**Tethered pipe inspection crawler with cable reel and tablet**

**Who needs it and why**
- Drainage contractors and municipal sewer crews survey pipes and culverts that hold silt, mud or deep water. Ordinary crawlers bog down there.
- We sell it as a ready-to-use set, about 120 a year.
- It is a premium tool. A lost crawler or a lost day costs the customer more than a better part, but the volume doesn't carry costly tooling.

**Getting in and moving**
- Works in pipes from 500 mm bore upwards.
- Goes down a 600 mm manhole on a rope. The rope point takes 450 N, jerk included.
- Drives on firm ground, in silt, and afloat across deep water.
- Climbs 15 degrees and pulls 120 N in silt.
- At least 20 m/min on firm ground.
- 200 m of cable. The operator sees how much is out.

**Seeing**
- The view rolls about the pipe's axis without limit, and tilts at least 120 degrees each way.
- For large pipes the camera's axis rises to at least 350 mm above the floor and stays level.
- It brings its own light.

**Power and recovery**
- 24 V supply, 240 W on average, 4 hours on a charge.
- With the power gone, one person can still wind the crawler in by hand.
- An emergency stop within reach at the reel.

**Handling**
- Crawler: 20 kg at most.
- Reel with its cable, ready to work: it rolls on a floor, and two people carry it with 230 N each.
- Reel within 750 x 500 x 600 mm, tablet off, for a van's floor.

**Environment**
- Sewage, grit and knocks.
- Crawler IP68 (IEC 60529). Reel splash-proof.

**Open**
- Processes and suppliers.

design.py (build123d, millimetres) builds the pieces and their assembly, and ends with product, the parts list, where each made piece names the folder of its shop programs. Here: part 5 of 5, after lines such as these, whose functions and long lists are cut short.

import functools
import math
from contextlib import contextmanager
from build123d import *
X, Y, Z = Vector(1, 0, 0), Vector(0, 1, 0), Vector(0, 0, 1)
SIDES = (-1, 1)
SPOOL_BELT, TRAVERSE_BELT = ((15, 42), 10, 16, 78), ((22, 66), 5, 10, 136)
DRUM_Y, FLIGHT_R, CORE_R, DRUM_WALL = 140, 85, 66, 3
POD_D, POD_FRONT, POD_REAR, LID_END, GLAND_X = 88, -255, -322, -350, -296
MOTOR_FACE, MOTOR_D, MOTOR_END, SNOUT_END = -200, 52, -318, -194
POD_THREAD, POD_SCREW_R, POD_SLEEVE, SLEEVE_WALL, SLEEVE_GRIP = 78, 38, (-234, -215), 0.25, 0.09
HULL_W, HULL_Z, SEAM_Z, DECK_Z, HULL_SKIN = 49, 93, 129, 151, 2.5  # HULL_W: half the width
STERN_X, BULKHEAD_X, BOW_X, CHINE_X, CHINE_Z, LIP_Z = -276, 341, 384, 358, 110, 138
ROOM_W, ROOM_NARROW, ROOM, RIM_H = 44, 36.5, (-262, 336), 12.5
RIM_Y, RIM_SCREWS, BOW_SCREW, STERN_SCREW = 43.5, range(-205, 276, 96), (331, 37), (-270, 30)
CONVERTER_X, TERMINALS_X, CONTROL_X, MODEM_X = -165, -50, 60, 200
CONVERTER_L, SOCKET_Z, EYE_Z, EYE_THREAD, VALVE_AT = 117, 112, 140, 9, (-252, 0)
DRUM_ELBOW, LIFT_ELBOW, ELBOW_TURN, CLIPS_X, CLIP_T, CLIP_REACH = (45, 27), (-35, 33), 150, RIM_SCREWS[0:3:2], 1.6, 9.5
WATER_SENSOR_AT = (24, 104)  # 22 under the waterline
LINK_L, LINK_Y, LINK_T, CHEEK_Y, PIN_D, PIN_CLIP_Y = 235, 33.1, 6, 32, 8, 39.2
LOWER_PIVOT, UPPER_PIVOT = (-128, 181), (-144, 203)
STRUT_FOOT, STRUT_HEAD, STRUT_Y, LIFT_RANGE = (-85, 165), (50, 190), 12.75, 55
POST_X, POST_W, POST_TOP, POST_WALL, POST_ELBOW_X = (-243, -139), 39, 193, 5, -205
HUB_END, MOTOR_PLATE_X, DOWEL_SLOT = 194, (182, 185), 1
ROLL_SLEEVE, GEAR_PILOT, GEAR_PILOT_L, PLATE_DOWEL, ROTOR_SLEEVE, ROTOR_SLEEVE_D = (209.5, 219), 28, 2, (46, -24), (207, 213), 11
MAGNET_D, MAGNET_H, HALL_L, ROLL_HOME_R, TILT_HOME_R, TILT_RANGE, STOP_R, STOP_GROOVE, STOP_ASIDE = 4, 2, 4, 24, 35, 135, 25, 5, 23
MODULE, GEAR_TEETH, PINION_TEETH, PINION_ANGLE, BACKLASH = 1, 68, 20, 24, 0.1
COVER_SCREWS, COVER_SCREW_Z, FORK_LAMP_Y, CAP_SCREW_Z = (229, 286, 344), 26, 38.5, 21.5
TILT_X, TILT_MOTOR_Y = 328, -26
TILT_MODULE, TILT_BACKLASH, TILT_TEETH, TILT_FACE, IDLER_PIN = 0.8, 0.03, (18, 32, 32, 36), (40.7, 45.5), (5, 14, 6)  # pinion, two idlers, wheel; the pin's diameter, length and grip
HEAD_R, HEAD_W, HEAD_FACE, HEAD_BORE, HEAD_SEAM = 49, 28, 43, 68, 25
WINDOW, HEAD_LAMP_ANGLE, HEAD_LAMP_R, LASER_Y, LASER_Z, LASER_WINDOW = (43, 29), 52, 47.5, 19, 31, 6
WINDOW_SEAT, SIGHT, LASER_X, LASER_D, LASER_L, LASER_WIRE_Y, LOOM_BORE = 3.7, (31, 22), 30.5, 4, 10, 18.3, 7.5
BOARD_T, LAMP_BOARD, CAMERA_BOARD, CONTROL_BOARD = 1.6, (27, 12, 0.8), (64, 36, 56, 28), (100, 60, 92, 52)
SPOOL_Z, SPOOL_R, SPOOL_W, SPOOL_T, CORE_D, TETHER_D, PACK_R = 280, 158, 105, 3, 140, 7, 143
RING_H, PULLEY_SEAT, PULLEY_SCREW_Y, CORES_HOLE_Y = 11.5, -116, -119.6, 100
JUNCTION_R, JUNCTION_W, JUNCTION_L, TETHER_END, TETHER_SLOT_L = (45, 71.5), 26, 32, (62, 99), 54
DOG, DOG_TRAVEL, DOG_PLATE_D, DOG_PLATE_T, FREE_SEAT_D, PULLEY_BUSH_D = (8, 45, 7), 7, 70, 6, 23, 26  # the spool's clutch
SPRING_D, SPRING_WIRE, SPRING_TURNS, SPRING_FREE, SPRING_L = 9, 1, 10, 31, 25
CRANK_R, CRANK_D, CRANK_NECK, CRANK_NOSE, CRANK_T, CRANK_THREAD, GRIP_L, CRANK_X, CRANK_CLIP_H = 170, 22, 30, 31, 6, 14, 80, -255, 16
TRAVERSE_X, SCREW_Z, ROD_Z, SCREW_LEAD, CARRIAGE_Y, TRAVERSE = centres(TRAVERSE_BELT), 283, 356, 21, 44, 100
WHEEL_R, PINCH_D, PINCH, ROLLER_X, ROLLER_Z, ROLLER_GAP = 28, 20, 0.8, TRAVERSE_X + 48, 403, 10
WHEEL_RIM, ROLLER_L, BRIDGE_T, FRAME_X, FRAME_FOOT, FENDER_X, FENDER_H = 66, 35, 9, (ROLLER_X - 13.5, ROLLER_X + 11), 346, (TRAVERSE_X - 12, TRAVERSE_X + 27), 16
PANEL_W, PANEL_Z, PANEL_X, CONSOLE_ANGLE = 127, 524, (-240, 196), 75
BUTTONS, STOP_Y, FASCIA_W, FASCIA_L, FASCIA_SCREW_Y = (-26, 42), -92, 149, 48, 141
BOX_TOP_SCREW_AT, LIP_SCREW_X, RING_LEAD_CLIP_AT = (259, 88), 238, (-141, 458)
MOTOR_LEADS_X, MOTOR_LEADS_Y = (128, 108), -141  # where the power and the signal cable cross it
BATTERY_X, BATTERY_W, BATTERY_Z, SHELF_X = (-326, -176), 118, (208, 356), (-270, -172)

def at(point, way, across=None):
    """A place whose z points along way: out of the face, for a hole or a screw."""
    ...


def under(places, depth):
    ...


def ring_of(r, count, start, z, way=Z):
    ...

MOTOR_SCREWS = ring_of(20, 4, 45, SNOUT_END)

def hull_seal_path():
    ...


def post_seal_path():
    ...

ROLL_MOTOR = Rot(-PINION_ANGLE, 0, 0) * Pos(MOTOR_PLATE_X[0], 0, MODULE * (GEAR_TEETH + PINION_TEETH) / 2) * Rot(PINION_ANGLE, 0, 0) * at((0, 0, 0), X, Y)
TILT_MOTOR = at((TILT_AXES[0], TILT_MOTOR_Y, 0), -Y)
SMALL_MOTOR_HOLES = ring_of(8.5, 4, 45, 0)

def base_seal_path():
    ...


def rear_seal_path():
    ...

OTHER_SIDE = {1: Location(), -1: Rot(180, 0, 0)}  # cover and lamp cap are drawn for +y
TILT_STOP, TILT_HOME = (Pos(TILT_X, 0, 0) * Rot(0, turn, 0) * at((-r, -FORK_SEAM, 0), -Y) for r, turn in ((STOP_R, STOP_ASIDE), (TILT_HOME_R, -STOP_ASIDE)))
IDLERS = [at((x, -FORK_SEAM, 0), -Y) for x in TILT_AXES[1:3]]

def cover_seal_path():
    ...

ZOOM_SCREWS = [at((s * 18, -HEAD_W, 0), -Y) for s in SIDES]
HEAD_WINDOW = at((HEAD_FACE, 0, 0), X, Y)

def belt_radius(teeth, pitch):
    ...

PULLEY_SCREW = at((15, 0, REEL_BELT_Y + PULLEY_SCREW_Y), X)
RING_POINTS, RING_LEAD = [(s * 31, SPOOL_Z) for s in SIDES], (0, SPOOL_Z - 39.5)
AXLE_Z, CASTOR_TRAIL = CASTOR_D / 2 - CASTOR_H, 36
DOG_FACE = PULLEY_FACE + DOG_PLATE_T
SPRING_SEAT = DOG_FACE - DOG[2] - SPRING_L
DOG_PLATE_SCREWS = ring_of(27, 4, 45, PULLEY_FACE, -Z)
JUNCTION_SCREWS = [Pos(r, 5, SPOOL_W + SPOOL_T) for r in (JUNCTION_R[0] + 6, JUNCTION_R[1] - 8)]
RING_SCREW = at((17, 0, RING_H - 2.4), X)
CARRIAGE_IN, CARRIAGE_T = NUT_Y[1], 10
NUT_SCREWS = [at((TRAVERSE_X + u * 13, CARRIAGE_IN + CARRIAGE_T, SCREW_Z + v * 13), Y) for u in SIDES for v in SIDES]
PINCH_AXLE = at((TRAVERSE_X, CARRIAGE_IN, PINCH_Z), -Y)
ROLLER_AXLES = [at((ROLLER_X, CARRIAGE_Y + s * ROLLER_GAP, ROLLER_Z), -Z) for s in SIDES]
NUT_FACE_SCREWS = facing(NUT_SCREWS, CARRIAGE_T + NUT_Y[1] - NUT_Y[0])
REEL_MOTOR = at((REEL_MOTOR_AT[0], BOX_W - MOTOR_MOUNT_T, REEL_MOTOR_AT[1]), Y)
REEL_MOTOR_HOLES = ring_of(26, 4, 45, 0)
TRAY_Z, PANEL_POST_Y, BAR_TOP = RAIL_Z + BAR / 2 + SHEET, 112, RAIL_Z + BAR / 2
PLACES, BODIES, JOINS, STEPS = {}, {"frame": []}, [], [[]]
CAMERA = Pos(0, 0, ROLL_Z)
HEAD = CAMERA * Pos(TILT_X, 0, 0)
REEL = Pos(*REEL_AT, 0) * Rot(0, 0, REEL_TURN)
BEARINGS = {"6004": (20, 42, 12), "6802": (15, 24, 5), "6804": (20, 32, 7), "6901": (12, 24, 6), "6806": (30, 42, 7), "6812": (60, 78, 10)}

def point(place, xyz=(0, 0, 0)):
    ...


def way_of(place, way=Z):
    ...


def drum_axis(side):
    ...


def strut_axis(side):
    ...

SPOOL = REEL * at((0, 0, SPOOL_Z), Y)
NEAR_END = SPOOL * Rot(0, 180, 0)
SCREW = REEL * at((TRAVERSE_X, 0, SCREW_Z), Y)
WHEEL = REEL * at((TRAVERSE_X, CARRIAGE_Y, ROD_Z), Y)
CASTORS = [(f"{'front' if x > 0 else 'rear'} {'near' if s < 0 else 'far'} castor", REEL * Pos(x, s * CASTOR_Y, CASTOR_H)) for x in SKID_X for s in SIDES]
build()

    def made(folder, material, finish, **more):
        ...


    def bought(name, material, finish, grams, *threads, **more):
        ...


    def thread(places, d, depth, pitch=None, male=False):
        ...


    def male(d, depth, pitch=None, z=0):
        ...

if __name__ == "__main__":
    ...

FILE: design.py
    def pulley(profile, belt, which, hole, screw, grams, keyed=False):
        r = belt_radius(teeth := belt[0][which], belt[1])
        return bought(f"timing pulley {profile}, {teeth} teeth, bore {hole}" + ", keyway" * keyed, "aluminium", "aluminium", grams, thread([at((r, 0, 0), X)], screw, r - hole / 2))

    def o_ring(path, cord):
        """The standard ring that lies in this groove, a little stretched."""
        return bought(f"O-ring {int(0.99 * path.faces()[0].outer_wire().length / math.pi - cord)} x {cord}, NBR", "rubber NBR", "black rubber", round(path.faces()[0].outer_wire().length * cord ** 2 / 1000, 1))

    ALU, ALU_SHEET, STAINLESS, ACETAL = "aluminium 6061-T6", "aluminium 5052-H32", "stainless steel 304", "acetal (POM)"
    CLEAR_ANODISED, BLACK_ANODISED, BLACK_PLASTIC, BLACK_PAINT, RED = "anodised aluminium", "black anodised", "black plastic", "#1c1d20 paint", "#c8151d paint"
    DRUM_MOTOR = "brushless planetary gear motor 52 mm, 24 V 150 W, 18:1, 167 rpm, 7.3 N m, Hall sensors"
    CAMERA_MOTOR = "planetary gear motor 22 mm, 12 V 3 W, 12 rpm, 0.6 N m, encoder"
    SPOOL_MOTOR = "planetary gear motor 62 mm, 24 V 150 W, 20:1, 150 rpm, 8 N m, with encoder and a spring-applied 1 N m brake"
    ACTUATOR = "electric linear actuator 24 V 10 W, 500 N, 5 mm/s, stroke 40, IP68, self-locking, end switches and potentiometer"
    GAS_SPRING, CAPSULE, FLAT_RING = "gas spring with eyes 6/15, stroke 60, 150 N, stainless", "capsule slip ring 12.4 mm, 24 ways, 2 A", "sealed flat slip ring, bore 20, 3 ways, 250 V 5 A"
    REVERSER, STOP = "self-reversing lead screw 18 x 21 with pawl nut, stroke 200", "sealed stop switch M22, red 40 mm mushroom, potted leads, 2 NC, 10 A"
    FIXED, SWIVEL = "rigid trolley castor, black rubber wheel 80, height 108, 65 kg", "braked swivelling trolley castor, black rubber wheel 80, height 108, 65 kg"
    TABLET_SET = "Wi-Fi tablet 261 x 177 x 6.2 in its folio case"

    pieces = {
        **{f"{hand} drum {end}": made(f"{hand.lower()}_drum_{end}", "PA12", "#17181b paint") for hand in ("Right", "Left") for end in ("front", "rear")},  # painted inside too, where the seal of the pores doesn't wear
        **{name: made(name.lower().replace(" ", "_"), ALU, CLEAR_ANODISED) for name in (
            "Hull", "Deck", "Lug", "Front bracket", "Rear bracket", "Lift post", "Upper link", "Camera mount", "Camera base", "Lamp flange", "Rear housing", "Fork", "Fork cover", "Lamp cap", "Head", "Fender")},
        **{name: made(name.lower().replace(" ", "_"), ALU, BLACK_ANODISED) for name in (
            "Front hub", "Rear hub", "Drum liner", "Carriage", "Roller frame", "Lower link", "Castor plate", "Traverse bracket", "Measuring wheel", "Spool core", "Cross bar")},
        **{name: made(name.lower().replace(" ", "_"), ALU, "aluminium") for name in ("Coupling", "Pod spacer", "Motor plate", "Bearing retainer", "Bearing housing", "Spool hub", "Tie bar", "Handle")},
        **{name: made(name.lower().replace(" ", "_"), STAINLESS, "stainless steel") for name in ("Front axle", "Dog plate", "Clutch dog", "Crank arm")},
        **{name: made(name.lower().replace(" ", "_"), ACETAL, BLACK_PLASTIC) for name in ("Nose cap", "Pin sleeve", "Wheel cap", "Crank grip", "Round cover", "Plug holder", "Side socket")},
        **{name: made(name.lower().replace(" ", "_"), ALU_SHEET, BLACK_PAINT) for name in ("Top panel", "Fascia", "Drive box", "Tray", "Spool flange", "Battery shelf", "Near guard", "Far guard", "Pulley hood")},
        **{name: made(name.lower().replace(" ", "_"), ALU_SHEET, RED) for name in ("Near side plate", "Far side plate", "Hatch")},
        **{name: made(name.lower().replace(" ", "_"), "FR4", "green plastic") for name in ("Control board", "Camera board")},
        "Foam core": made("foam_core", "foam", "white plastic"),  # closed-cell polyethylene, 30 kg/m3
        "Lamp board": made("lamp_board", "FR4", "white plastic"),
        "Motor mount": made("motor_mount", ALU_SHEET, BLACK_ANODISED),
        "Spool shaft": made("spool_shaft", "stainless steel 303", "stainless steel"),
        "Lift pin": made("lift_pin", "stainless steel 303", "stainless steel"),
        "Bow plate": made("bow_plate", STAINLESS, "stainless steel"),
        "Rail half": made("rail_half", STAINLESS, "chrome"),
        "Rail boss": made("rail_boss", STAINLESS, "chrome"),
        "Window bezel": made("window_bezel", ALU_SHEET, BLACK_ANODISED),
        "Roll shaft": made("roll_shaft", ALU, CLEAR_ANODISED),
        "Roll gear": made("roll_gear", "aluminium 7075-T6", "aluminium"),
        "Roll pinion": made("roll_pinion", "brass C360", "brass"),
        "Tilt pinion": made("tilt_pinion", "brass C360", "brass"),
        "Tilt idler": made("tilt_idler", "phosphor bronze", "bronze"),
        "Drive trunnion": made("drive_trunnion", "stainless steel 420", "stainless steel"),
        "Guide roller": made("guide_roller", "brass C360", "chrome"),
        "Carriage sleeve": made("carriage_sleeve", "phosphor bronze", "bronze"),
        "Pulley bush": made("pulley_bush", "phosphor bronze", "bronze"),
        "Crank spindle": made("crank_spindle", STAINLESS, "stainless steel", threads=male(CRANK_THREAD, 9, 1.5, -3)),
        "Motor pod": made("motor_pod", ALU, BLACK_ANODISED, threads=thread([at((0, 0, POD_REAR + 6), -Z)], POD_THREAD, 9, 1.5)),
        "Pod lid": made("pod_lid", ALU, BLACK_ANODISED, threads=male(POD_THREAD, 5.5, 1.5, POD_REAR + 14)),
        "Head cover": made("head_cover", ALU, CLEAR_ANODISED, threads=thread([at((0, HEAD_W - 2, 0), Y)], 12, 7, 1)),
        "Wire trunnion": made("wire_trunnion", "stainless steel 420", "stainless steel", threads=thread([at((0, 26, 0), Y)], 12, 6, 1, True)),

        "Drum motor": bought(DRUM_MOTOR, "steel", "blackened steel", 1000, thread(under(MOTOR_SCREWS, SNOUT_END - MOTOR_FACE), 5, 10), thread(ring_of(19, 2, 0, MOTOR_END, -Z), 3, 6)),
        "Drum motor shaft": bought(DRUM_MOTOR, "steel", "steel", 35),
        "Drum driver": bought("brushless motor driver 24 V 20 A, RS-485, with enable input, round", "aluminium", "blue plastic", 45),
        "Hub shim": bought("bearing shim ring 72 x 78 x 0.5", "steel", "steel", 3),
        **{f"Wear sleeve {d}": bought(f"thin wear sleeve for a {d} mm shaft seal, {b - a:g} wide, hard stainless, ground", "stainless steel", "stainless steel", round(d * (b - a) / 160, 1))
           for d, (a, b) in ((65, POD_SLEEVE), (35, ROLL_SLEEVE))},
        "Converter": bought("isolated full-brick DC/DC converter 180-300 V to 24 V, 1000 W", "aluminium", BLACK_PLASTIC, 220),
        "Terminal block": bought("fused terminal block 32 V 50 A, 4 ways with fuses of 20, 20, 4 and 3 A", "PA6", "grey plastic", 45),
        "Modem": bought("two-wire line modem with Ethernet switch and RS-485 serial server, 24 V 4 W", "PC", "blue plastic", 55),
        "Tether socket": bought("sealed bulkhead socket M16, 2 poles and the screen on its shell, 250 V 5 A, keyed", "stainless steel", "stainless steel", 55, male(16, 16, 1.5), male(18, 12, 1, 18)),
        "Tether plug": bought("sealed tether plug with strain relief, 2 poles and the screen on its shell, 250 V 5 A, 3 kN", "stainless steel", "stainless steel", 140, thread([Pos(0, 0, 18)], 18, 12, 1)),
        "Elbow": bought("sealed right-angle bulkhead connector M12, A-coded, 12 poles, 30 V 1.5 A a pole", "stainless steel", "stainless steel", 24, male(12, 7, 1)),
        "Drum elbow": bought("sealed right-angle bulkhead power connector M20, keyed, 2 poles of 25 A and 4 signal poles", "stainless steel", "stainless steel", 60, male(20, 7, 1.5)),
        "Connector nut M12": bought("panel nut M12 x 1", "stainless steel", "stainless steel", 2, thread([Pos(0, 0, 3)], 12, 3, 1)),
        "Connector nut M20": bought("panel nut M20 x 1.5", "stainless steel", "stainless steel", 6, thread([Pos(0, 0, 4)], 20, 4, 1.5)),
        "Water sensor": bought("optical liquid level sensor M12 x 1 with a sealing ring, IP68, 5 V, open collector, conducts when dry", "stainless steel", "stainless steel", 14, male(12, 14, 1)),
        "Panel nut M10": bought("panel nut M10 x 1", "stainless steel", "stainless steel", 2, thread([Pos(0, 0, 3)], 10, 3, 1)),
        **{f"Panel nut M{m}": bought(f"gland lock nut M{m} x 1.5", "brass", "chrome", m // 5, thread([Pos(0, 0, 3)], m, 3, 1.5)) for m in (12, 16)},
        "Gland": {"bought": "GLAND M12", "finish": BLACK_PLASTIC},
        "Power gland": {"bought": "GLAND M16", "finish": BLACK_PLASTIC},
        "Fill valve": bought("gas fill valve M6 with sealing cap", "stainless steel", "stainless steel", 6, male(6, 8)),
        "Bonded seal": bought("self-centring bonded sealing washer M6, 10 x 1, stainless with an NBR lip", "stainless steel", "stainless steel", 0.3),
        **{f"Cable clip {d}": bought(f"nylon P-clip for a {d} mm cable, M4", "PA6", "white plastic", round(d / 15, 1)) for d in (4, 7)},
        "Tow eye": bought("eye bolt DIN 580 M6, short shank, stainless, 75 kg", "stainless steel", "stainless steel", 46, male(6, EYE_THREAD)),
        "Guide rod": bought("ground stainless shaft 12 h6 x 300", "stainless steel", "chrome", 266),
        "Grommet 8": bought("rubber grommet, bore 5, for an 8 hole in a 1.5 panel", "rubber NBR", "black rubber", 0.2),
        "Grommet 9": bought("rubber grommet, bore 6, for a 9 hole in a 3 panel", "rubber NBR", "black rubber", 0.2),
        "Grommet 12": bought("rubber grommet, bore 9, for a 12 hole in a 1.5 panel", "rubber NBR", "black rubber", 0.3),
        "Grommet 16": bought("rubber grommet, bore 13, for a 16 hole in a 2 panel", "rubber NBR", "black rubber", 0.5),
        "Wire sleeve": bought("silicone sleeving 6.5 x 7.5, 24.5 long", "silicone", "white plastic", 0.3),
        "Head connector": bought("miniature round connector 6 mm, coupler and two plugs, 12 ways, 1 A, keyed", "PBT", BLACK_PLASTIC, 3),
        "Fork connector": bought("miniature round connector 6 mm, plug and socket, 12 ways, 1 A, second keying", "PBT", BLACK_PLASTIC, 2),
        "Roll felt": bought("self-adhesive felt ring 66 x 75 x 1.2, greased", "felt", "grey plastic", 0.4),
        "Tilt felt": bought("self-adhesive felt ring 16 x 28 x 1.2, greased", "felt", "grey plastic", 0.2),
        "Test plug": bought("hexagon blanking plug M8 x 1 with a sealing ring in its collar", "aluminium", CLEAR_ANODISED, 5, male(8, 8, 1)),
        "Lead bush": bought("rubber lead-through bush, bore 6, for an 8.5 hole in a 10 wall", "rubber NBR", "black rubber", 0.5),
        "Lift bush": bought("flanged polymer bush 8 x 10 x 10", "acetal", "grey plastic", 1),
        "Actuator tube": bought(ACTUATOR, "aluminium", BLACK_ANODISED, 170),
        "Actuator rod": bought(ACTUATOR, "stainless steel", "stainless steel", 40),
        "Gas spring tube": bought(GAS_SPRING, "stainless steel", BLACK_PAINT, 55),
        "Gas spring rod": bought(GAS_SPRING, "stainless steel", "chrome", 28),
        "Camera motor": bought(CAMERA_MOTOR, "steel", "steel", 80, thread(SMALL_MOTOR_HOLES, 2.5, 4)),
        "Camera motor shaft": bought(CAMERA_MOTOR, "steel", "steel", 2),
        "Capsule slip ring": bought(CAPSULE, "PC", BLACK_PLASTIC, 10),
        "Capsule rotor": bought(CAPSULE, "PC", "brass", 3),
        "Rotor sleeve": bought("slit silicone sleeving 7.7 x 11, 6 long", "silicone", "white plastic", 0.3),
        "Home sensor": bought("Hall sensor, barrel 4 x 6, 5 V, open collector", "brass", BLACK_PLASTIC, 0.5),
        "Home magnet": {"bought": f"MAGNET {MAGNET_D}x{MAGNET_H}"},
        "Zoom module": bought("camera module 2.1 megapixels, 10x zoom, 12 V 4 W", "PC", BLACK_PLASTIC, 75, thread(under(ZOOM_SCREWS, 12), 2.5, 5)),
        "Rear camera": bought("camera module 2.1 megapixels, fixed focus, 12 V 1 W", "aluminium", BLACK_PLASTIC, 10),
        "Laser": bought("laser pointer module 4 x 10, 5 V 1 mW, beam aligned to its barrel", "brass", "blackened steel", 1),
        "Port glass": bought("toughened window 5.9 x 2", "glass", "clear", 0.2),
        "Thermistor": bought("NTC thermistor 10k, disc 4 x 2", "PBT", BLACK_PLASTIC, 0.1),
        "Window heater": bought("clear film heater 30 x 21, 12 V 1 W, with thermostat", "PET", "clear", 0.3),
        "Window glass": bought("toughened window 43 x 29 x 3", "glass", "clear", 9),
        "Rear window": bought("toughened window 20 x 2", "glass", "clear", 2),
        "Lamp glass": bought("toughened lamp window 29 x 14 x 2", "glass", "clear", 2),
        "Reflector": bought("twin LED reflector, 15 mm pitch", "PC", "chrome", 1),
        "Thermal pad": bought("insulating thermal adhesive tape 27 x 12 x 0.2, die-cut", "acrylic", "white plastic", 0.1),
        "Spool pulley": bought("timing pulley AT10, 42 teeth, bore 26, recessed, with four M5", "aluminium", "aluminium", 585, thread(under(DOG_PLATE_SCREWS, DOG_PLATE_T), 5, 12.3)),
        "Clutch spring": bought(f"compression spring, wire {SPRING_WIRE}, outside {SPRING_D}, free length {SPRING_FREE}, {SPRING_TURNS} turns, ends ground", "stainless spring steel 301", "stainless steel", 1.5),
        "Tool clip": bought("spring tool clip for a 22 mm bar, M4", "stainless spring steel 301", "stainless steel", 4, flexible=True),
        "Spool motor pulley": pulley("AT10", SPOOL_BELT, 0, 14, 5, 75, True),
        "Spool belt": bought("timing belt AT10 x 16, 78 teeth, pin joint", "TPU", "black rubber", 75),
        "Spool traverse pulley": bought("timing pulley T5, 22 teeth, bore 20, with hub", "aluminium", "aluminium", 30, thread([PULLEY_SCREW], 4, 5)),
        "Screw pulley": pulley("T5", TRAVERSE_BELT, 1, 15, 4, 255),
        "Traverse belt": bought("timing belt T5 x 10, 136 teeth, pin joint", "TPU", "black rubber", 16),
        "Spool motor": bought(SPOOL_MOTOR, "steel", "blackened steel", 2900, thread(REEL_MOTOR_HOLES, 5, 10)),
        "Spool motor shaft": bought(SPOOL_MOTOR, "steel", "steel", 45),
        "Reversing screw": bought(REVERSER, "steel", "blackened steel", 490),
        "Traverse nut": bought(REVERSER, "aluminium", "#3a3a3e paint", 190, thread(under(NUT_SCREWS, CARRIAGE_T), 4, 10), thread(NUT_FACE_SCREWS, 3, 6)),
        "Length sensor": bought("absolute multi-turn magnetic encoder head M8, 5 V", "stainless steel", "stainless steel", 8, male(8, CARRIAGE_T, 1)),
        "Magnet ring": bought("encoder magnet ring 40 x 52 x 1", "ferrite", BLACK_PLASTIC, 4),
        "Pinch roller": bought("polyurethane pinch roller 20 x 7, bore 6", "TPU", "black rubber", 3),
        "Shoulder screw 6x20": bought("shoulder screw ISO 7379 6 x 20, M5", "stainless steel", "stainless steel", 8, male(5, 9)),
        "Shoulder screw 10x80": bought("shoulder screw ISO 7379 10 x 80, M8", "stainless steel", "stainless steel", 64, male(8, 13)),
        "Flat slip ring": bought(FLAT_RING, "PC", BLACK_PLASTIC, 45),
        "Flat slip rotor": bought(FLAT_RING, "brass", "brass", 40, thread([RING_SCREW], 3, 7)),
        "Junction box": bought("gel-filled junction box with cord grip, 3 poles, 250 V 10 A", "PA6", BLACK_PLASTIC, 26, thread(under(JUNCTION_SCREWS, SPOOL_T), 4, 10)),
        # A metre of tether: copper 14.5 g, insulation and foil 4.5, aramid 3, foamed jacket 15.5; it displaces 38.5
        "Tether": bought("floating tether cable 7 mm, 2 x 0.75 mm2 with a foil screen, aramid and foamed polyurethane, 37.5 g/m, 200 m, wound", "TPU", "#e3c417 plastic", 7500),
        "Battery": bought("lithium-ion battery 24 V 50 Ah in a case, with protection, thermistor, 80 A fuse and plug", "ABS", BLACK_PLASTIC, 8800),
        "Thumb screw": bought("knurled thumb screw DIN 464 M5 x 12", "stainless steel", "stainless steel", 16, male(5, 12)),
        "Booster": bought("isolated DC/DC booster 24 V to 240 V, 1200 W, cooled by its base, with fuse, insulation monitor and load detection", "aluminium", "aluminium", 720),
        "Router": bought("Wi-Fi router module 24 V 5 W, with antenna socket", "ABS", "white plastic", 90),
        "Antenna": bought("sealed Wi-Fi stub antenna, bulkhead M10", "ABS", BLACK_PLASTIC, 12, male(10, 8, 1)),
        "Fuse block": bought("fuse block 32 V, 4 ways with fuses of 50, 20, 3 and 2 A", "PA6", BLACK_PLASTIC, 60),
        "Panel gasket": bought("self-adhesive closed-cell EPDM foam strip 6 x 3, 1.2 m", "foam", "black rubber", 3),
        "Spool driver": bought("DC motor driver 24 V 20 A, RS-485, with current limit", "aluminium", BLACK_ANODISED, 210),
        "Contactor": bought("DC contactor 24 V 100 A", "PBT", BLACK_PLASTIC, 120),
        "Push button": bought("sealed latching button M22, low bezel, potted leads, 24 V 5 A", "PA6", BLACK_PLASTIC, 15, male(22, 18, 1)),
        "Panel nut M22": bought("panel nut M22 x 1", "brass", "chrome", 5, thread([Pos(0, 0, 3)], 22, 3, 1)),
        "Stop button": bought(STOP, "PA6", BLACK_PLASTIC, 30, male(22, 18, 1)),
        "Stop button head": bought(STOP, "PA6", "red plastic", 12),
        "Fixed castor bracket": bought(FIXED, "zinc steel", "zinc steel", 340),
        "Fixed castor wheel": bought(FIXED, "rubber", "black rubber", 130),
        "Swivel castor plate": bought(SWIVEL, "zinc steel", "zinc steel", 270),
        "Swivel castor fork": bought(SWIVEL, "zinc steel", "zinc steel", 250),
        "Swivel castor wheel": bought(SWIVEL, "rubber", "black rubber", 130),
        "Tablet": bought(TABLET_SET, "glass", "#56657a plastic", 510),
        "Tablet case": bought(TABLET_SET, "TPU", "#2a2228 plastic", 260),
        "Standoff M3x15": bought("hexagon standoff M3 x 15, female-female", "brass", "brass", 3, thread([Pos(0, 0, 15)], 3, 15)),
        "Board post M3x5": bought("hexagon standoff M3 x 5, male-female", "brass", "brass", 1, male(3, 4), thread([Pos(0, 0, 5)], 3, 4.5)),
        "Short board post M3x5": bought("hexagon standoff M3 x 5, male-female, stud 3 long", "brass", "brass", 1, male(3, 3), thread([Pos(0, 0, 5)], 3, 4.5)),
        "Panel post": bought("hexagon standoff M4 x 34, male-female", "steel", "zinc steel", 11, male(4, 10), thread([Pos(0, 0, PANEL_Z - TRAY_Z)], 4, 8)),
        "Stud M4x10": {"bought": "STUD M4x10", "finish": RED},  # pressed flush, and coated with the plate
        "Key 4x20": bought("parallel key DIN 6885 4 x 4 x 20", "steel", "steel", 2), "Key 5x16": bought("parallel key DIN 6885 5 x 5 x 16", "steel", "steel", 3),
        **{f"{name} seal": o_ring(path(), 1.5) for name, path in (("Hull", hull_seal_path), ("Post", post_seal_path), ("Base", base_seal_path), ("Rear", rear_seal_path), ("Cover", cover_seal_path))},
    }
    # Screws without a lock nut go in with medium thread locker.
    STANDARDS = {"Cap screw": "ISO4762", "Button screw": "ISO7380", "Sunk screw": "ISO10642", "Set screw": "ISO4026", "Bolt": "ISO4017", "Nut": "ISO4032", "Thin nut": "ISO4035", "Lock nut": "ISO10511", "Dowel": "ISO2338", "Washer": "ISO7089"}
    for name in PLACES:
        kind, _, size = name.rpartition(" ")
        if kind in STANDARDS:
            pieces[name] = {"bought": f"{STANDARDS[kind]} {size}", "material": "stainless steel 304", "finish": "stainless steel"}
        elif kind.startswith("Sealing"):
            m, length = (float(n) for n in size[1:].split("x"))
            head = 0.62 * m * ("sunk" in kind)
            pieces[name] = bought(f"self-sealing {kind[8:]} {size} with an O-ring under its head", "stainless steel", "stainless steel", round(m * m * (length + 2 * m) / 200, 1), male(m, length - head, z=-head))
        elif kind in ("O-ring", "Clinch nut"):
            pieces[name] = {"bought": f"ORING {size}", "material": "rubber NBR"} if kind == "O-ring" else {"bought": f"CLINCH {size}"}
        elif kind == "Lip seal":
            pieces[name] = bought(f"rotary shaft seal {size.replace('x', ' x ')}, NBR", "rubber NBR", "black rubber", round(float(size.split("x")[0]) * float(size.split("x")[2]) / 28))
        elif kind.endswith("circlip"):
            pieces[name] = bought(f"circlip DIN {471 if kind.startswith('Shaft') else 472} {size}, stainless", "stainless spring steel 301", "stainless steel", round(float(size) ** 2 / 330, 1), flexible=True)
        elif name.startswith("Bearing 6"):
            d, outside, width = BEARINGS[number := name.split()[1]]
            pieces[name] = {"bought": f"BEARING {number}"} if d < 30 else bought(f"thin section ball bearing {number}-2RS, {d} x {outside} x {width}", "bearing steel", "steel", round((outside ** 2 - d ** 2) * width / 480))

    def hinge(name, on, moves, place, **more):
        return {"name": name, "type": "hinge", "on": on, "moves": moves, "at": point(place), "axis": way_of(place), **more}

    def raising(xz, shift=0, y=0):
        return at((xz[0] + shift, y, xz[1]), -Y)

    def strut(name, side):
        axis = strut_axis(side)
        return [hinge(f"{name} swing", "frame", f"{name} tube", raising(STRUT_FOOT, y=side * STRUT_Y), range=[0, 65]),
                {"name": f"{name} stroke", "type": "slide", "on": f"{name} tube", "moves": f"{name} rod", "at": point(axis, (0, 0, 70)), "axis": way_of(axis), "range": [0, 40]}]

    def loop(a, b, place):
        return {"between": [a, b], "at": point(place), "axis": way_of(place)}

    def lead(d, finish, frame, *stations):
        """A cable through points in frame; a name among them is the body that the next points ride on."""
        body, spots = "frame", []
        for s in stations:
            body, frame = s if isinstance(s, str) else body, s if isinstance(s, Location) else frame
            spots += [(body, Vector(point(frame, s)))] if isinstance(s, tuple) else []
        legs = [(b[1] - a[1]) for a, b in zip(spots, spots[1:])]
        ways = [legs[0], *(a / a.length ** 2 + b / b.length ** 2 for a, b in zip(legs, legs[1:])), legs[-1]]
        return {"d": d, "finish": finish, "through": [[b, list(p), [round(v, 4) for v in w.normalized()]] for (b, p), w in zip(spots, ways)]}

    def in_core(r, angle):
        return tuple(Vector(r, 0, TETHER_END[1]).rotate(Axis.Z, angle))

    def pair(*stations, apart=0.8, d=0.8):
        """Plus and minus, side by side."""
        middle = lead(d, WIRE, *stations)["through"]
        aside = lambda place, way, s: [round(v, 3) for v in Vector(place) + Vector(way).cross(Vector(1, 2, 3)).normalized() * apart / 2 * s]
        return [{"d": d, "finish": finish, "through": [[body, aside(place, way, s), way] for body, place, way in middle]} for s, finish in zip(SIDES, (WIRE, BLACK))]

    # Rails: battery 24 V, 57 A with every drive at its peak (80 A fuse in it) -> contactor 100 A -> fuse block: booster 50 A, spool driver 20 A,
    #        control board with modem and router 3 A; a 2 A fuse ahead of the contactor feeds its coil through the stop button and the power button
    #        booster 240 V 5 A -> line modem -> flat slip ring -> tether, 9.9 ohm, 4.5 A and 44 V lost at the peak
    #        -> converter 24 V 41 A in the hull, 34 A at the peak -> fused terminal block: each drum 20 A, camera 4 A, control board 3 A
    #        -> grey lead (12 poles: three for each rail, RS-485, two pictures) -> camera board: lamps 24 V 2 A, 12 V 1.1 A, 5 V
    # The tether's screen bonds the hull to the reel's frame; the booster trips on a leak to it, and gives only 24 V until it finds the converter
    # Commands: tablet -> router -> both modems -> their serial servers -> RS-485 to the boards and the three motor drivers
    # Drum motors (7.5 A, 15 A peak each) and their Hall sensors: the driver in each pod, by the orange leads (2 x 1.5 mm2 on 25 A poles, RS-485 and enable)
    # Actuator (0.4 A), its end switches and potentiometer: bridge and input of the hull's control board, by the black lead; water sensor: an input of that board
    # Afloat, 25 degrees of lift leave about 2 N m of righting moment, and 43 none. Above 25 a comparator on that board takes the drum drivers' enable away,
    #        so the crawler cannot drive into deep water raised; if the water sensor is wet too, gates run the lift down, whatever the program asks
    # Roll motor and its home sensor, flange lamps, rear lamp, rear camera and the camera's gas pressure: camera board. Through the capsule slip ring, on two plugs:
    #        tilt motor with encoder and home sensor, and fork lamps (9 ways); head lamps, zoom module, lasers, window heater and thermistor (11 ways)
    # Fork and head lamps have a switch of their own, which dims them to keep the head's thermistor under 55 C
    # Both pictures: twisted pairs in the grey lead to the hull's modem, the front one through the capsule slip ring
    # Spool motor (7.5 A, where the driver's limit holds it to 8 N m): spool driver, by an 8 mm cable of 2 x 2.5 mm2; its brake, encoder and the length sensor: the reel's control board, by a 7 mm cable of 10 x 0.25 mm2
    # Without power the brake holds 56 N m at the spool; the crank declutches it, and winds in with 125 N at the rated pull
    # Hull and reel share one control board, so some plugs stay empty on each
    YELLOW, ORANGE, GREY, BLACK, WIRE = "#e3c417 plastic", "#f0661a plastic", "#aab2b8 plastic", "black rubber", "red plastic"
    HERE, BOARD_FACE, BASE = Location(), MOTOR_PLATE_X[0] - 5 - BOARD_T, "camera base"
    cables = [
        lead(TETHER_D, YELLOW, REEL, (20, CARRIAGE_Y, SPOOL_Z + PACK_R + 2), "carriage", (190, CARRIAGE_Y, 393), (TRAVERSE_X, CARRIAGE_Y, ROD_Z + WHEEL_R + TETHER_D / 2), (FRAME_X[0], CARRIAGE_Y, 383), (ROLLER_X, CARRIAGE_Y, 379),
             (293, 51, 369), "frame", (306, 77, 348), (311, 110, 319), (303, 150, 280), (280, 176, 245), (205, 182, 130), (60, 195, 14), (-80, 205, 4), (-280, 200, 4), (-420, 60, 4), (-470, -150, 4),
             HERE, (-520, 210, 4), (-570, 80, 10), (-490, 4, 80), (STERN_X - 108, 0, SOCKET_Z)),
        *(lead(7, ORANGE, HERE, (GLAND_X, s * DRUM_Y, 121), (GLAND_X, s * DRUM_Y, 152), (-288, s * 120, 180), (-268, s * 85, 185), (-240, s * 61, 167),
               *((x + dx, s * (RIM_Y + CLIP_REACH), DECK_Z + 4.5) for x in CLIPS_X for dx in (-8, 0, 8)), (13, s * 46.5, 160), (27.7, s * 37, 163)) for s in SIDES),
        lead(6, GREY, HERE, (-198.5, -11.3, 203), (-180, -38, 203), (-140, -50, 200), "lower links", (-95, -50, 197), (55, -54, 186), BASE, (135, -73, 183), (162, -74, 183)),
        lead(3, BLACK, HERE, (-46.3, 39.5, 161), (-53, 46, 162.5), (-62, 55, 165), "actuator tube", (-73, 56, 166), (-78, 46, 166), (-71, 35, 167), (-68, 24.5, 168)),  # its bow is the slack for the whole lift
        # in the hull
        lead(3, WIRE, HERE, (-260, -3, 111), (CONVERTER_X - CONVERTER_L / 2, -3, 110)),
        lead(3, BLACK, HERE, (-260, 3, 113), (-240, 8, 120), (-190, 12, 128), (100, 12, 130), (140, 10, 118), (158, 8, 112)),
        *(lead(4, finish, HERE, (CONVERTER_X + CONVERTER_L / 2, y, 110), (TERMINALS_X - 32, y, 110)) for y, finish in ((-7.5, WIRE), (7.5, BLACK))),
        *(wire for s in SIDES for wire in pair(HERE, (TERMINALS_X + 32, s * 6, 112), (-2, s * 14, 116), (20, s * 27, 124), (38, s * 31, 132), (44, s * 31, 144), apart=2.4, d=2.4)),
        lead(3, WIRE, HERE, (TERMINALS_X + 32, 0, 112), (2, 0, 113), (16, 0, 105)),
        lead(2, BLACK, HERE, (40, 24, 105), (30, 20, 120), (-18, 24, 134), (-32, 31, 138), (-35, 33, 144)),
        *(lead(2, BLACK, HERE, (82, -24, 105), (80, -22, 122), (66, s * 14, 132), (51, s * 22, 137), (48, s * 23, 144)) for s in SIDES),
        lead(3, BLACK, HERE, (104, 0, 105), (122, 0, 114), (158, 0, 112)),
        lead(2, BLACK, HERE, (ROOM[0], *WATER_SENSOR_AT), (-250, 24, 107), (-228, 22, 121), (-100, 20, 121), (0, 17, 124), (66, 18, 122), (78, 23, 115), (80, 24, 105)),
        lead(2, GREY, HERE, (40, -24, 105), (25, -14, 126), (-160, -8, 134), (-197, -1, 156), (POST_ELBOW_X, -1, POST_TOP - 7)),
        lead(3, WIRE, HERE, (TERMINALS_X - 32, 7, 116), (-102, 6, 124), (-166, 3, 136), (-197, 2, 156), (POST_ELBOW_X, 2, POST_TOP - 7)),
        lead(3, GREY, HERE, (158, -10, 112), (135, -12, 124), (100, -10, 138), (-160, -12, 139), (-195, -4, 157), (POST_ELBOW_X + 2, -3, POST_TOP - 7)),
        # in the pods
        *(lead(2, WIRE, drum_axis(s), (0, 36, GLAND_X), (0, 31, GLAND_X - 8), (0, 30, MOTOR_END - 3), (0, 26, MOTOR_END - 10), (0, 20, MOTOR_END - 12)) for s in SIDES),
        *(lead(2, BLACK, drum_axis(s), (0, -20, MOTOR_END - 12), (0, -26, MOTOR_END - 10), (0, -30, MOTOR_END - 2), (0, -29, MOTOR_END + 6), (0, -25, MOTOR_END + 12)) for s in SIDES),
        # in the camera's base
        lead(2, GREY, CAMERA, BASE, *(inlet := [(175, -57, -33), (173, -46, -33), (170.5, -35, -33), (BOARD_FACE, -27, -33)])),
        *pair(CAMERA, BASE, *inlet, apart=2.8),
        lead(2, BLACK, CAMERA, BASE, (BOARD_FACE, 13, -18), (169, 12, -7), (168, 10, 12), (165.5, 1, 29), (156, 0, 37), (144, 2, 39), (137, 8, 40)),
        lead(1, BLACK, CAMERA, BASE, (MOTOR_PLATE_X[1] - HALL_L, ROLL_HOME_R, 0), (173, 23.5, -2), (170, 21, -10), (BOARD_FACE, 19, -18)),
        lead(2, BLACK, CAMERA, BASE, (BOARD_FACE, -18, -17), (169, -18, -6), (167, -18, 24), (158, -18, 38), (142, -18, 42)),
        *pair(CAMERA, BASE, (BOARD_FACE, -15.5, -18), (170, -13, -7), (167, -9, 25), (160, -6, 42), (140, 2, 46), (133, 10, 44), (132.6, 16, 42), (130, 18, 42)),
        *(wire for s, end in ((-1, [(170, -25, -11), (BOARD_FACE, -21, -18)]), (1, [(169, 31, -20), (BOARD_FACE, 27.5, -28)]))
          for wire in pair(CAMERA, BASE, (203.8, s * 40.3, 40.3), (197, s * 39.5, 39.5), (186, s * 35, 35), (177, s * 34.5, 33), (170, s * 34, 15), *end)),
        *(wire for s, end in ((-1, [(167, -29, -38), (165, -10, -39), (165, 18, -36), (169, 26, -32)]), (1, [(170, 31.5, -33)]))
          for wire in pair(CAMERA, BASE, (203.8, s * 40.3, -40.3), (197, s * 39.5, -39.5), (186, s * 35, -35), (176, s * 34.6, -35), *end, (BOARD_FACE, 27.5, -31))),
        lead(1.6, GREY, CAMERA, BASE, *(to_ring := [(BOARD_FACE, 0, -17), (169, 0, -11), (170, 0, -2), (177, 0, 0)])),
        *pair(CAMERA, BASE, *to_ring, apart=2.4),
        lead(1.6, GREY, CAMERA, BASE, (175, -57, -31), (173, -47, -30), (168, -39, -16), (166, -20, -3), (169, -6, 0), (177, -2, 0)),
        lead(1.6, GREY, CAMERA, BASE, (173, -57, -31), (171, -48, -29), (167, -43, -12), (166, -27, 18), (163, -23, 33), (155, -21, 39), (142, -21, 42)),
        # in the fork and the head
        lead(2.5, BLACK, CAMERA, "fork", (213, 0, 2), (228, 0, 2), (239.5, 7, 3), (241, 27, 6), (253, 40.5, 8), (274, 40.5, 8)),
        lead(1.6, GREY, CAMERA, *(to_socket := ["fork", (213, 0, -1.5), (228, 0, -1.5), (239.5, 7, -1.5), (241, 27, -1), (253, 40.5, -1), (274, 40.5, -1)])),
        *pair(CAMERA, *to_socket, apart=2.4),

        lead(1.6, GREY, CAMERA, *(to_head := ["fork", (308, 40.5, -1), (314, 43.5, -0.5), (323, 45.8, 0), (TILT_X + 0.8, 39.8, 0), "head", (TILT_X, 24, 0), (TILT_X, 14, 0)])),
        *pair(CAMERA, *to_head, apart=2.4),
        lead(1.6, BLACK, CAMERA, "fork", (258, 22, 5), (261, 31, 10), (269, 41, 13.5), (281, 42.5, 14), (287, 42.5, 11.5)),
        *pair(CAMERA, "fork", *(from_lamp := [(366.2, FORK_LAMP_Y, 0), (361.5, 38, 2), (359.5, 35, 9), (355, 33.2, 13.5), (343.5, 33.2, 13.5), (339.5, 36.6, 13.7), (335.5, 38.6, 15.7), (327, 38.6, 16), (312, 38.6, 16)]),
              (303, 39.5, 11), (298, 40, 9)),
        *pair(CAMERA * OTHER_SIDE[-1], "fork", *from_lamp, CAMERA, (296, -38.6, -16.3), (279, -38.6, -16),
              *(across := [(268.5, -38.6, -14.3), (263.7, -34.3, -13.2), (263.2, -28, -13), (263.6, -22, -12.5), (269, -5, -5), (269, 15, 11), (269.3, 32, 15), (271, 37.3, 15), (276, 39, 15), (286, 39, 14.5), (292, 39, 11.5)])),
        *(wire for s in SIDES for wire in pair(HEAD, "head", (22.2, 0, s * 28.4), (18.5, 1, s * 24), (10, 8, s * 19), (3, 16, s * 16), (0, 17, s * 8), (0, 14, s * 4))),
        *(wire for u in SIDES for s in SIDES for wire in pair(HEAD, "head", *((x, u * LASER_WIRE_Y, s * LASER_Z) for x in (LASER_X - LASER_L, 15, 12.5)), (9.5, u * 17, s * 28.5), (8, u * 12, s * 22), (8, u * 8, s * 15))),
        *pair(HEAD, "head", (-10, -14, 24), (-10, -4, 22), (-7, 10, 19), (-3, 16.5, 15), (-3, 17, 8), (-3, 14, 4)),
        lead(1, BLACK, CAMERA * TILT_HOME, "fork", (0, 0, -2), (-1.6, 0, 0.7), CAMERA, (289, -38.8, -14.5), (279, -38.6, -14.5), CAMERA * Pos(1, 0, 1), *across[:-1], CAMERA, (295, 39, 11.5)),
        *pair(HEAD, "head", (HEAD_FACE - WINDOW_SEAT - 0.2, 14, 8), (32, 14, 8), (22, 12, 8)),
        # in the reel
        *(lead(6, finish, REEL, (-200, y, BATTERY_Z[1]), (-194, y, 395), (-158, y, 432), (-148, y, 458), (-148, y, 470), (-148, y, 486), (-148, y, 496), (-142.7, y, 508.7), (-130, y, 514), (-112, y, 510))
          for y, finish in ((-6, WIRE), (15, BLACK))),
        *(lead(5, WIRE, REEL, (-56, y, 502), (-28, y, 502)) for y in (-5, 15)),
        *(lead(5, finish, REEL, (x, -13, 504), (x, -19, 504)) for x, finish in ((-92, WIRE), (-76, BLACK))),
        lead(3, WIRE, REEL, (-56, -11, 509), (-44, -13, 508), (-32, -16, 506), (-10, -16, 504), (10, -19, 504), (26, -26, 504), (32, -35, 504)),
        lead(2, WIRE, REEL, (-56, 20, 508), (-36, 26, 508), (10, 28, 508), (30, 36, 508), (35, 52, 508), (34, 62, 497)),
        lead(2, WIRE, REEL, (-56, 12, 511), (-28, 12, 511)),
        lead(2, BLACK, REEL, (170, STOP_Y, 479), (156, -86, 468), (134, -40, 454), (116, 3, 450), *((112, 10, z) for z in (461, 470, 490, 499)), (102, 6, 509), (60, 0, 510), (28, -2, 510)),
        lead(2, BLACK, REEL, (176, BUTTONS[0], 488), (164, -22, 481), (150, -8, 460), (124, 11, 451), *((113.8, 13, z) for z in (461, 470, 490, 499)), (104, 12, 512), (60, 12, 507), (28, 12, 506)),
        lead(2, BLACK, REEL, (176, BUTTONS[1], 488), (164, 41, 481), (148, 34, 460), (118, 20, 451), *((110.2, 13, z) for z in (461, 470, 490, 499)), (110, 26, 513), (104, 76, 515), (99, 85, 508), (98, 86, 497)),
        lead(2, BLACK, REEL, (100, 38, 497), (94, 24, 508), (68, -18, 514), (66, -35, 512)),
        lead(2, BLACK, REEL, (122, 62, 497), (116, 62, 512), (70, 68, 516), (36, 74, 512), (22, 76, 502)),
        lead(2, BLACK, REEL, (-45, 70, 506), (-54, 69, 514), (-76, 64, 515), (-85, 62, 508)),
        lead(3, WIRE, REEL, (-46, -19, 515), (-45, 5, 517), (-42, 30, 513), (-40, 43, 503)),
        lead(1.2, BLACK, REEL, (-50, 108, 496), (-51, 107, 502), (-59, 101, 505), (-67, 93, 503)),
        lead(4, BLACK, REEL, (-48, 43, 497), (-62, 33, 497), (-100, 35, 504), (-136, 36, 509), (-144.5, 36, 505.5), *((-148, 36, z) for z in (497, 488, 470, 462)), (-143, 26, 449), (-138, -10, 447), (-148, -50, 448), (-163, -105, 448.5), (-165, -136, 448.5),
             *((RING_LEAD_CLIP_AT[0] + dx, -150, RING_LEAD_CLIP_AT[1] - CLIP_REACH) for dx in (-8, 0, 8)), (-116, -146, 429), (-117, -140, 370), (-114, -138, 290), (-99, -136, 248), (-76, -135, 240), (-62, -135, 240), (-45, -131, 237), (-9, -130, 239),
             (0, -143, RING_LEAD[1]), (0, -156, RING_LEAD[1]), (0, -165, 246), (0, -166, SPOOL_Z - 26)),
        lead(2.5, BLACK, NEAR_END, "spool", (11, 0, 168.7), (7.5, 0, 168.5), (2.2, 0, 166.3), (0, 0, 161), (0, 0, 150),
             *((r, 0, CORES_HOLE_Y + z) for r, z in ((0, 20), (0, 7.5), (2.2, 2.2), (7.5, 0), (16, 0), (JUNCTION_R[0], 0)))),
        lead(TETHER_D, YELLOW, NEAR_END, "spool", *(in_core(*station) for station in ((76.6, -66), (76.6, -55), (76.4, -44), (72, -31))), (TETHER_END[0], -JUNCTION_W / 2 - 8, TETHER_END[1])),
        *pair(REEL, (86, -35, 511), (86, -26, 510.5), (86, -16.3, 506), (86, -12, 496), apart=3, d=3),
        lead(8, BLACK, REEL, *((86, -12, z) for z in (496, 488, 470, 464, 459)), (90, -21, 439), (102, -50, 425), (122, -108, 418), (127, -137, 388),
             *((MOTOR_LEADS_X[0], MOTOR_LEADS_Y, z) for z in (350, 335, 225, 205)), (129, -132, 175), (135, -108, 162), (153, -85, 160), (184, -78, 160)),
        lead(2, BLACK, REEL, (112, -12, 496), (114, -8, 505), (121, 10, 510), (116, 30, 507), (106, 38, 497)),
        lead(3, BLACK, REEL, (112, -12, 496), (116, -9, 507), (130, 12, 512), (131, 72, 512), (114, 86, 508), (104, 86, 497)),
        lead(7, BLACK, REEL, *((112, -12, z) for z in (496, 488, 476, 464)), (112, -15.5, 451), (112, -24.5, 442), (112, -37, 438.5), (111, -62, 437), (109, -106, 431), (108, -137, 396),
             *((MOTOR_LEADS_X[1], MOTOR_LEADS_Y, z) for z in (350, 335, 225, 205)), (111, -133, 166), (126, -112, 147), (158, -88, 145), (190.5, -80, 146)),
        lead(5, GREY, REEL, "carriage", (TRAVERSE_X, CARRIAGE_IN + CARRIAGE_T, ROD_Z - 23), (220, 81, 322), (208, 81, 290), (208, 76, 260), (217, 59, 248), (229, 42, 245), "frame", (257, 25, 225), (277, 14, 200), (282, -10, 178),
             (281, -65, 165), (281, -104, 159), (280, -121, 158), (274, -135, 158), (260, -141, 159), (246, -135, 160), (240, -121, 160), (237, -105, 160), (228, -90, 160)),
    ]

    product = {
        "name": "Screw-drive pipe inspection crawler with cable reel",
        "yearly": 120,
        "pieces": pieces,
        "bodies": BODIES,  # the crawler's hull and the reel's frame stand apart on the floor, and share the first body
        "joins": JOINS,
        "joints": [
            hinge("right drum", "frame", "right drum", drum_axis(-1)),
            hinge("left drum", "frame", "left drum", drum_axis(1)),
            hinge("lift", "frame", "lower links", raising(LOWER_PIVOT), range=[0, LIFT_RANGE]),
            hinge("upper links", "frame", "upper links", raising(UPPER_PIVOT)),
            hinge("level", "lower links", "camera base", raising(LOWER_PIVOT, LINK_L)),
            *strut("actuator", 1),
            *strut("gas spring", -1),
            hinge("roll", "camera base", "fork", CAMERA * at((HUB_END + 7, 0, 0), X)),
            hinge("roll pinion", "camera base", "roll pinion", CAMERA * ROLL_MOTOR),
            hinge("tilt", "fork", "head", HEAD * at((0, 0, 0), -Y), range=[-TILT_RANGE, TILT_RANGE]),
            *(hinge(f"tilt idler {k + 1}", "fork", f"tilt idler {k + 1}", CAMERA * place) for k, place in enumerate(IDLERS)),
            hinge("tilt pinion", "fork", "tilt pinion", CAMERA * TILT_MOTOR),
            hinge("spool", "frame", "spool", SPOOL),
            {"name": "clutch", "type": "slide", "on": "spool", "moves": "clutch dog", "at": point(SPOOL, (0, 0, DOG_FACE - DOG[2] / 2)), "axis": way_of(SPOOL, -Z), "range": [0, DOG_TRAVEL]},
            hinge("spool motor", "frame", "spool motor shaft", REEL * REEL_MOTOR),
            hinge("traverse screw", "frame", "traverse screw", SCREW),
            {"name": "traverse", "type": "slide", "on": "frame", "moves": "carriage", "at": point(WHEEL), "axis": way_of(WHEEL), "range": [-TRAVERSE - CARRIAGE_Y, TRAVERSE - CARRIAGE_Y]},
            hinge("measuring wheel", "carriage", "measuring wheel", WHEEL),
            hinge("pinch roller", "carriage", "pinch roller", REEL * PINCH_AXLE),
            *(hinge(f"guide roller {k + 1}", "carriage", f"guide roller {k + 1}", REEL * axle) for k, axle in enumerate(ROLLER_AXLES)),
            *(hinge(body, "frame", body, place * at((0, 0, AXLE_Z), Y)) for body, place in CASTORS[:2]),
            *(hinge(f"{body} swivel", "frame", f"{body} fork", place) for body, place in CASTORS[2:]),
            *(hinge(body, f"{body} fork", body, place * at((CASTOR_TRAIL, 0, AXLE_Z), Y)) for body, place in CASTORS[2:]),
        ],
        "stops": [
            *({"joint": "tilt", "at": s * TILT_RANGE, "between": ["Head-1", "Sealing button screw M4x12-1"]} for s in SIDES),
            {"joint": "clutch", "at": 0, "between": ["Clutch dog-1", "Spool pulley-1"]},
            {"joint": "clutch", "at": DOG_TRAVEL, "between": ["Button screw M5x25-1", "Spool shaft-1"]},
        ],
        "springs": [{"copy": "Clutch spring-1", "from": ["spool", point(SPOOL, (0, 0, SPRING_SEAT))], "to": ["clutch dog", point(SPOOL, (0, 0, SPRING_SEAT + SPRING_L))]}],
        "loops": [
            loop("upper links", "camera base", raising(UPPER_PIVOT, LINK_L)),
            loop("actuator rod", "lower links", raising(STRUT_HEAD, y=STRUT_Y)),
            loop("gas spring rod", "lower links", raising(STRUT_HEAD, y=-STRUT_Y)),
        ],
        "couples": [
            {"follows": "roll pinion", "drive": "roll", "ratio": -GEAR_TEETH / PINION_TEETH, "between": ["Roll pinion-1", "Roll gear-1"]},
            {"follows": "tilt idler 2", "drive": "tilt", "ratio": -TILT_TEETH[3] / TILT_TEETH[2], "between": ["Tilt idler-2", "Drive trunnion-1"]},
            {"follows": "tilt idler 1", "drive": "tilt idler 2", "ratio": -TILT_TEETH[2] / TILT_TEETH[1], "between": ["Tilt idler-1", "Tilt idler-2"]},
            {"follows": "tilt pinion", "drive": "tilt idler 1", "ratio": -TILT_TEETH[1] / TILT_TEETH[0], "between": ["Tilt pinion-1", "Tilt idler-1"]},
            {"follows": "spool motor", "drive": "spool", "between": ["Spool motor pulley-1", "Spool pulley-1"], "belt": "Spool belt-1"},
            {"follows": "traverse screw", "drive": "spool", "between": ["Screw pulley-1", "Spool traverse pulley-1"], "belt": "Traverse belt-1"},
            {"follows": "traverse", "drive": "traverse screw", "ratio": -SCREW_LEAD / 360, "between": ["Traverse nut-1", "Reversing screw-1"], "unit": True},  # the pawl turns back at each end
        ],
        "drives": [
            *({"joint": f"{hand} drum", "by": [f"Drum motor-{k}", f"Drum motor shaft-{k}"], "rated": 7.3, "peak": 15, "speed": 1000} for k, hand in ((1, "right"), (2, "left"))),
            {"joint": "lift", "by": ["Actuator tube-1", "Actuator rod-1"], "rated": 11.8, "peak": 15, "speed": 7, "brake": True},  # its screw locks itself
            {"joint": "roll", "by": ["Camera motor-2", "Camera motor shaft-2"], "rated": 1.9, "peak": 3.5, "speed": 21},
            {"joint": "tilt", "by": ["Camera motor-1", "Camera motor shaft-1"], "rated": 1.1, "peak": 2, "speed": 36},
            {"joint": "spool", "by": ["Spool motor-1", "Spool motor shaft-1"], "rated": 21, "peak": 21, "speed": 321, "brake": True},  # held by its driver's current limit
        ],
        "tools": [{"on": "Head-1", "at": point(HEAD * HEAD_WINDOW), "payload_kg": 0}],
        "cables": cables,
        "order": STEPS[0],
        "show": [
            {"move": {"right drum": -720, "left drum": 720, "spool": 130}, "seconds": 2, "steady": True},
            {"move": {"lift": 50}, "seconds": 1.5},
            {"light": True, "seconds": 0.3},
            {"move": {"tilt": 90}, "seconds": 0.8},
            {"move": {"roll": 360}, "seconds": 1.6},
            {"move": {"lift": 20, "tilt": 0}, "seconds": 0.8},
            {"move": {"tilt": -60, "right drum": -1080, "left drum": 1080, "spool": 190}, "seconds": 1.2},
        ],
        "spec": {"grams": 58000, "volts": 24, "watts": 240, "ip": 68, "run_hours": 4,  # crawler 15 kg, reel 42.2 kg, tablet and case 0.8 kg; IP68 is the crawler's, the reel is splash-proof
                 "hot": {"Window heater-1": 35},  # it only keeps the window from misting
                 "loads": [{"on": "Tow eye-1", "newtons": 450, "way": [-1, 0, 0]},  # the crawler hangs on a rope, with a jerk
                           *({"on": f"Rail half-{k}", "newtons": 230, "way": [0, 0, 1]} for k in (1, 2))]},  # two people carry the reel
    }
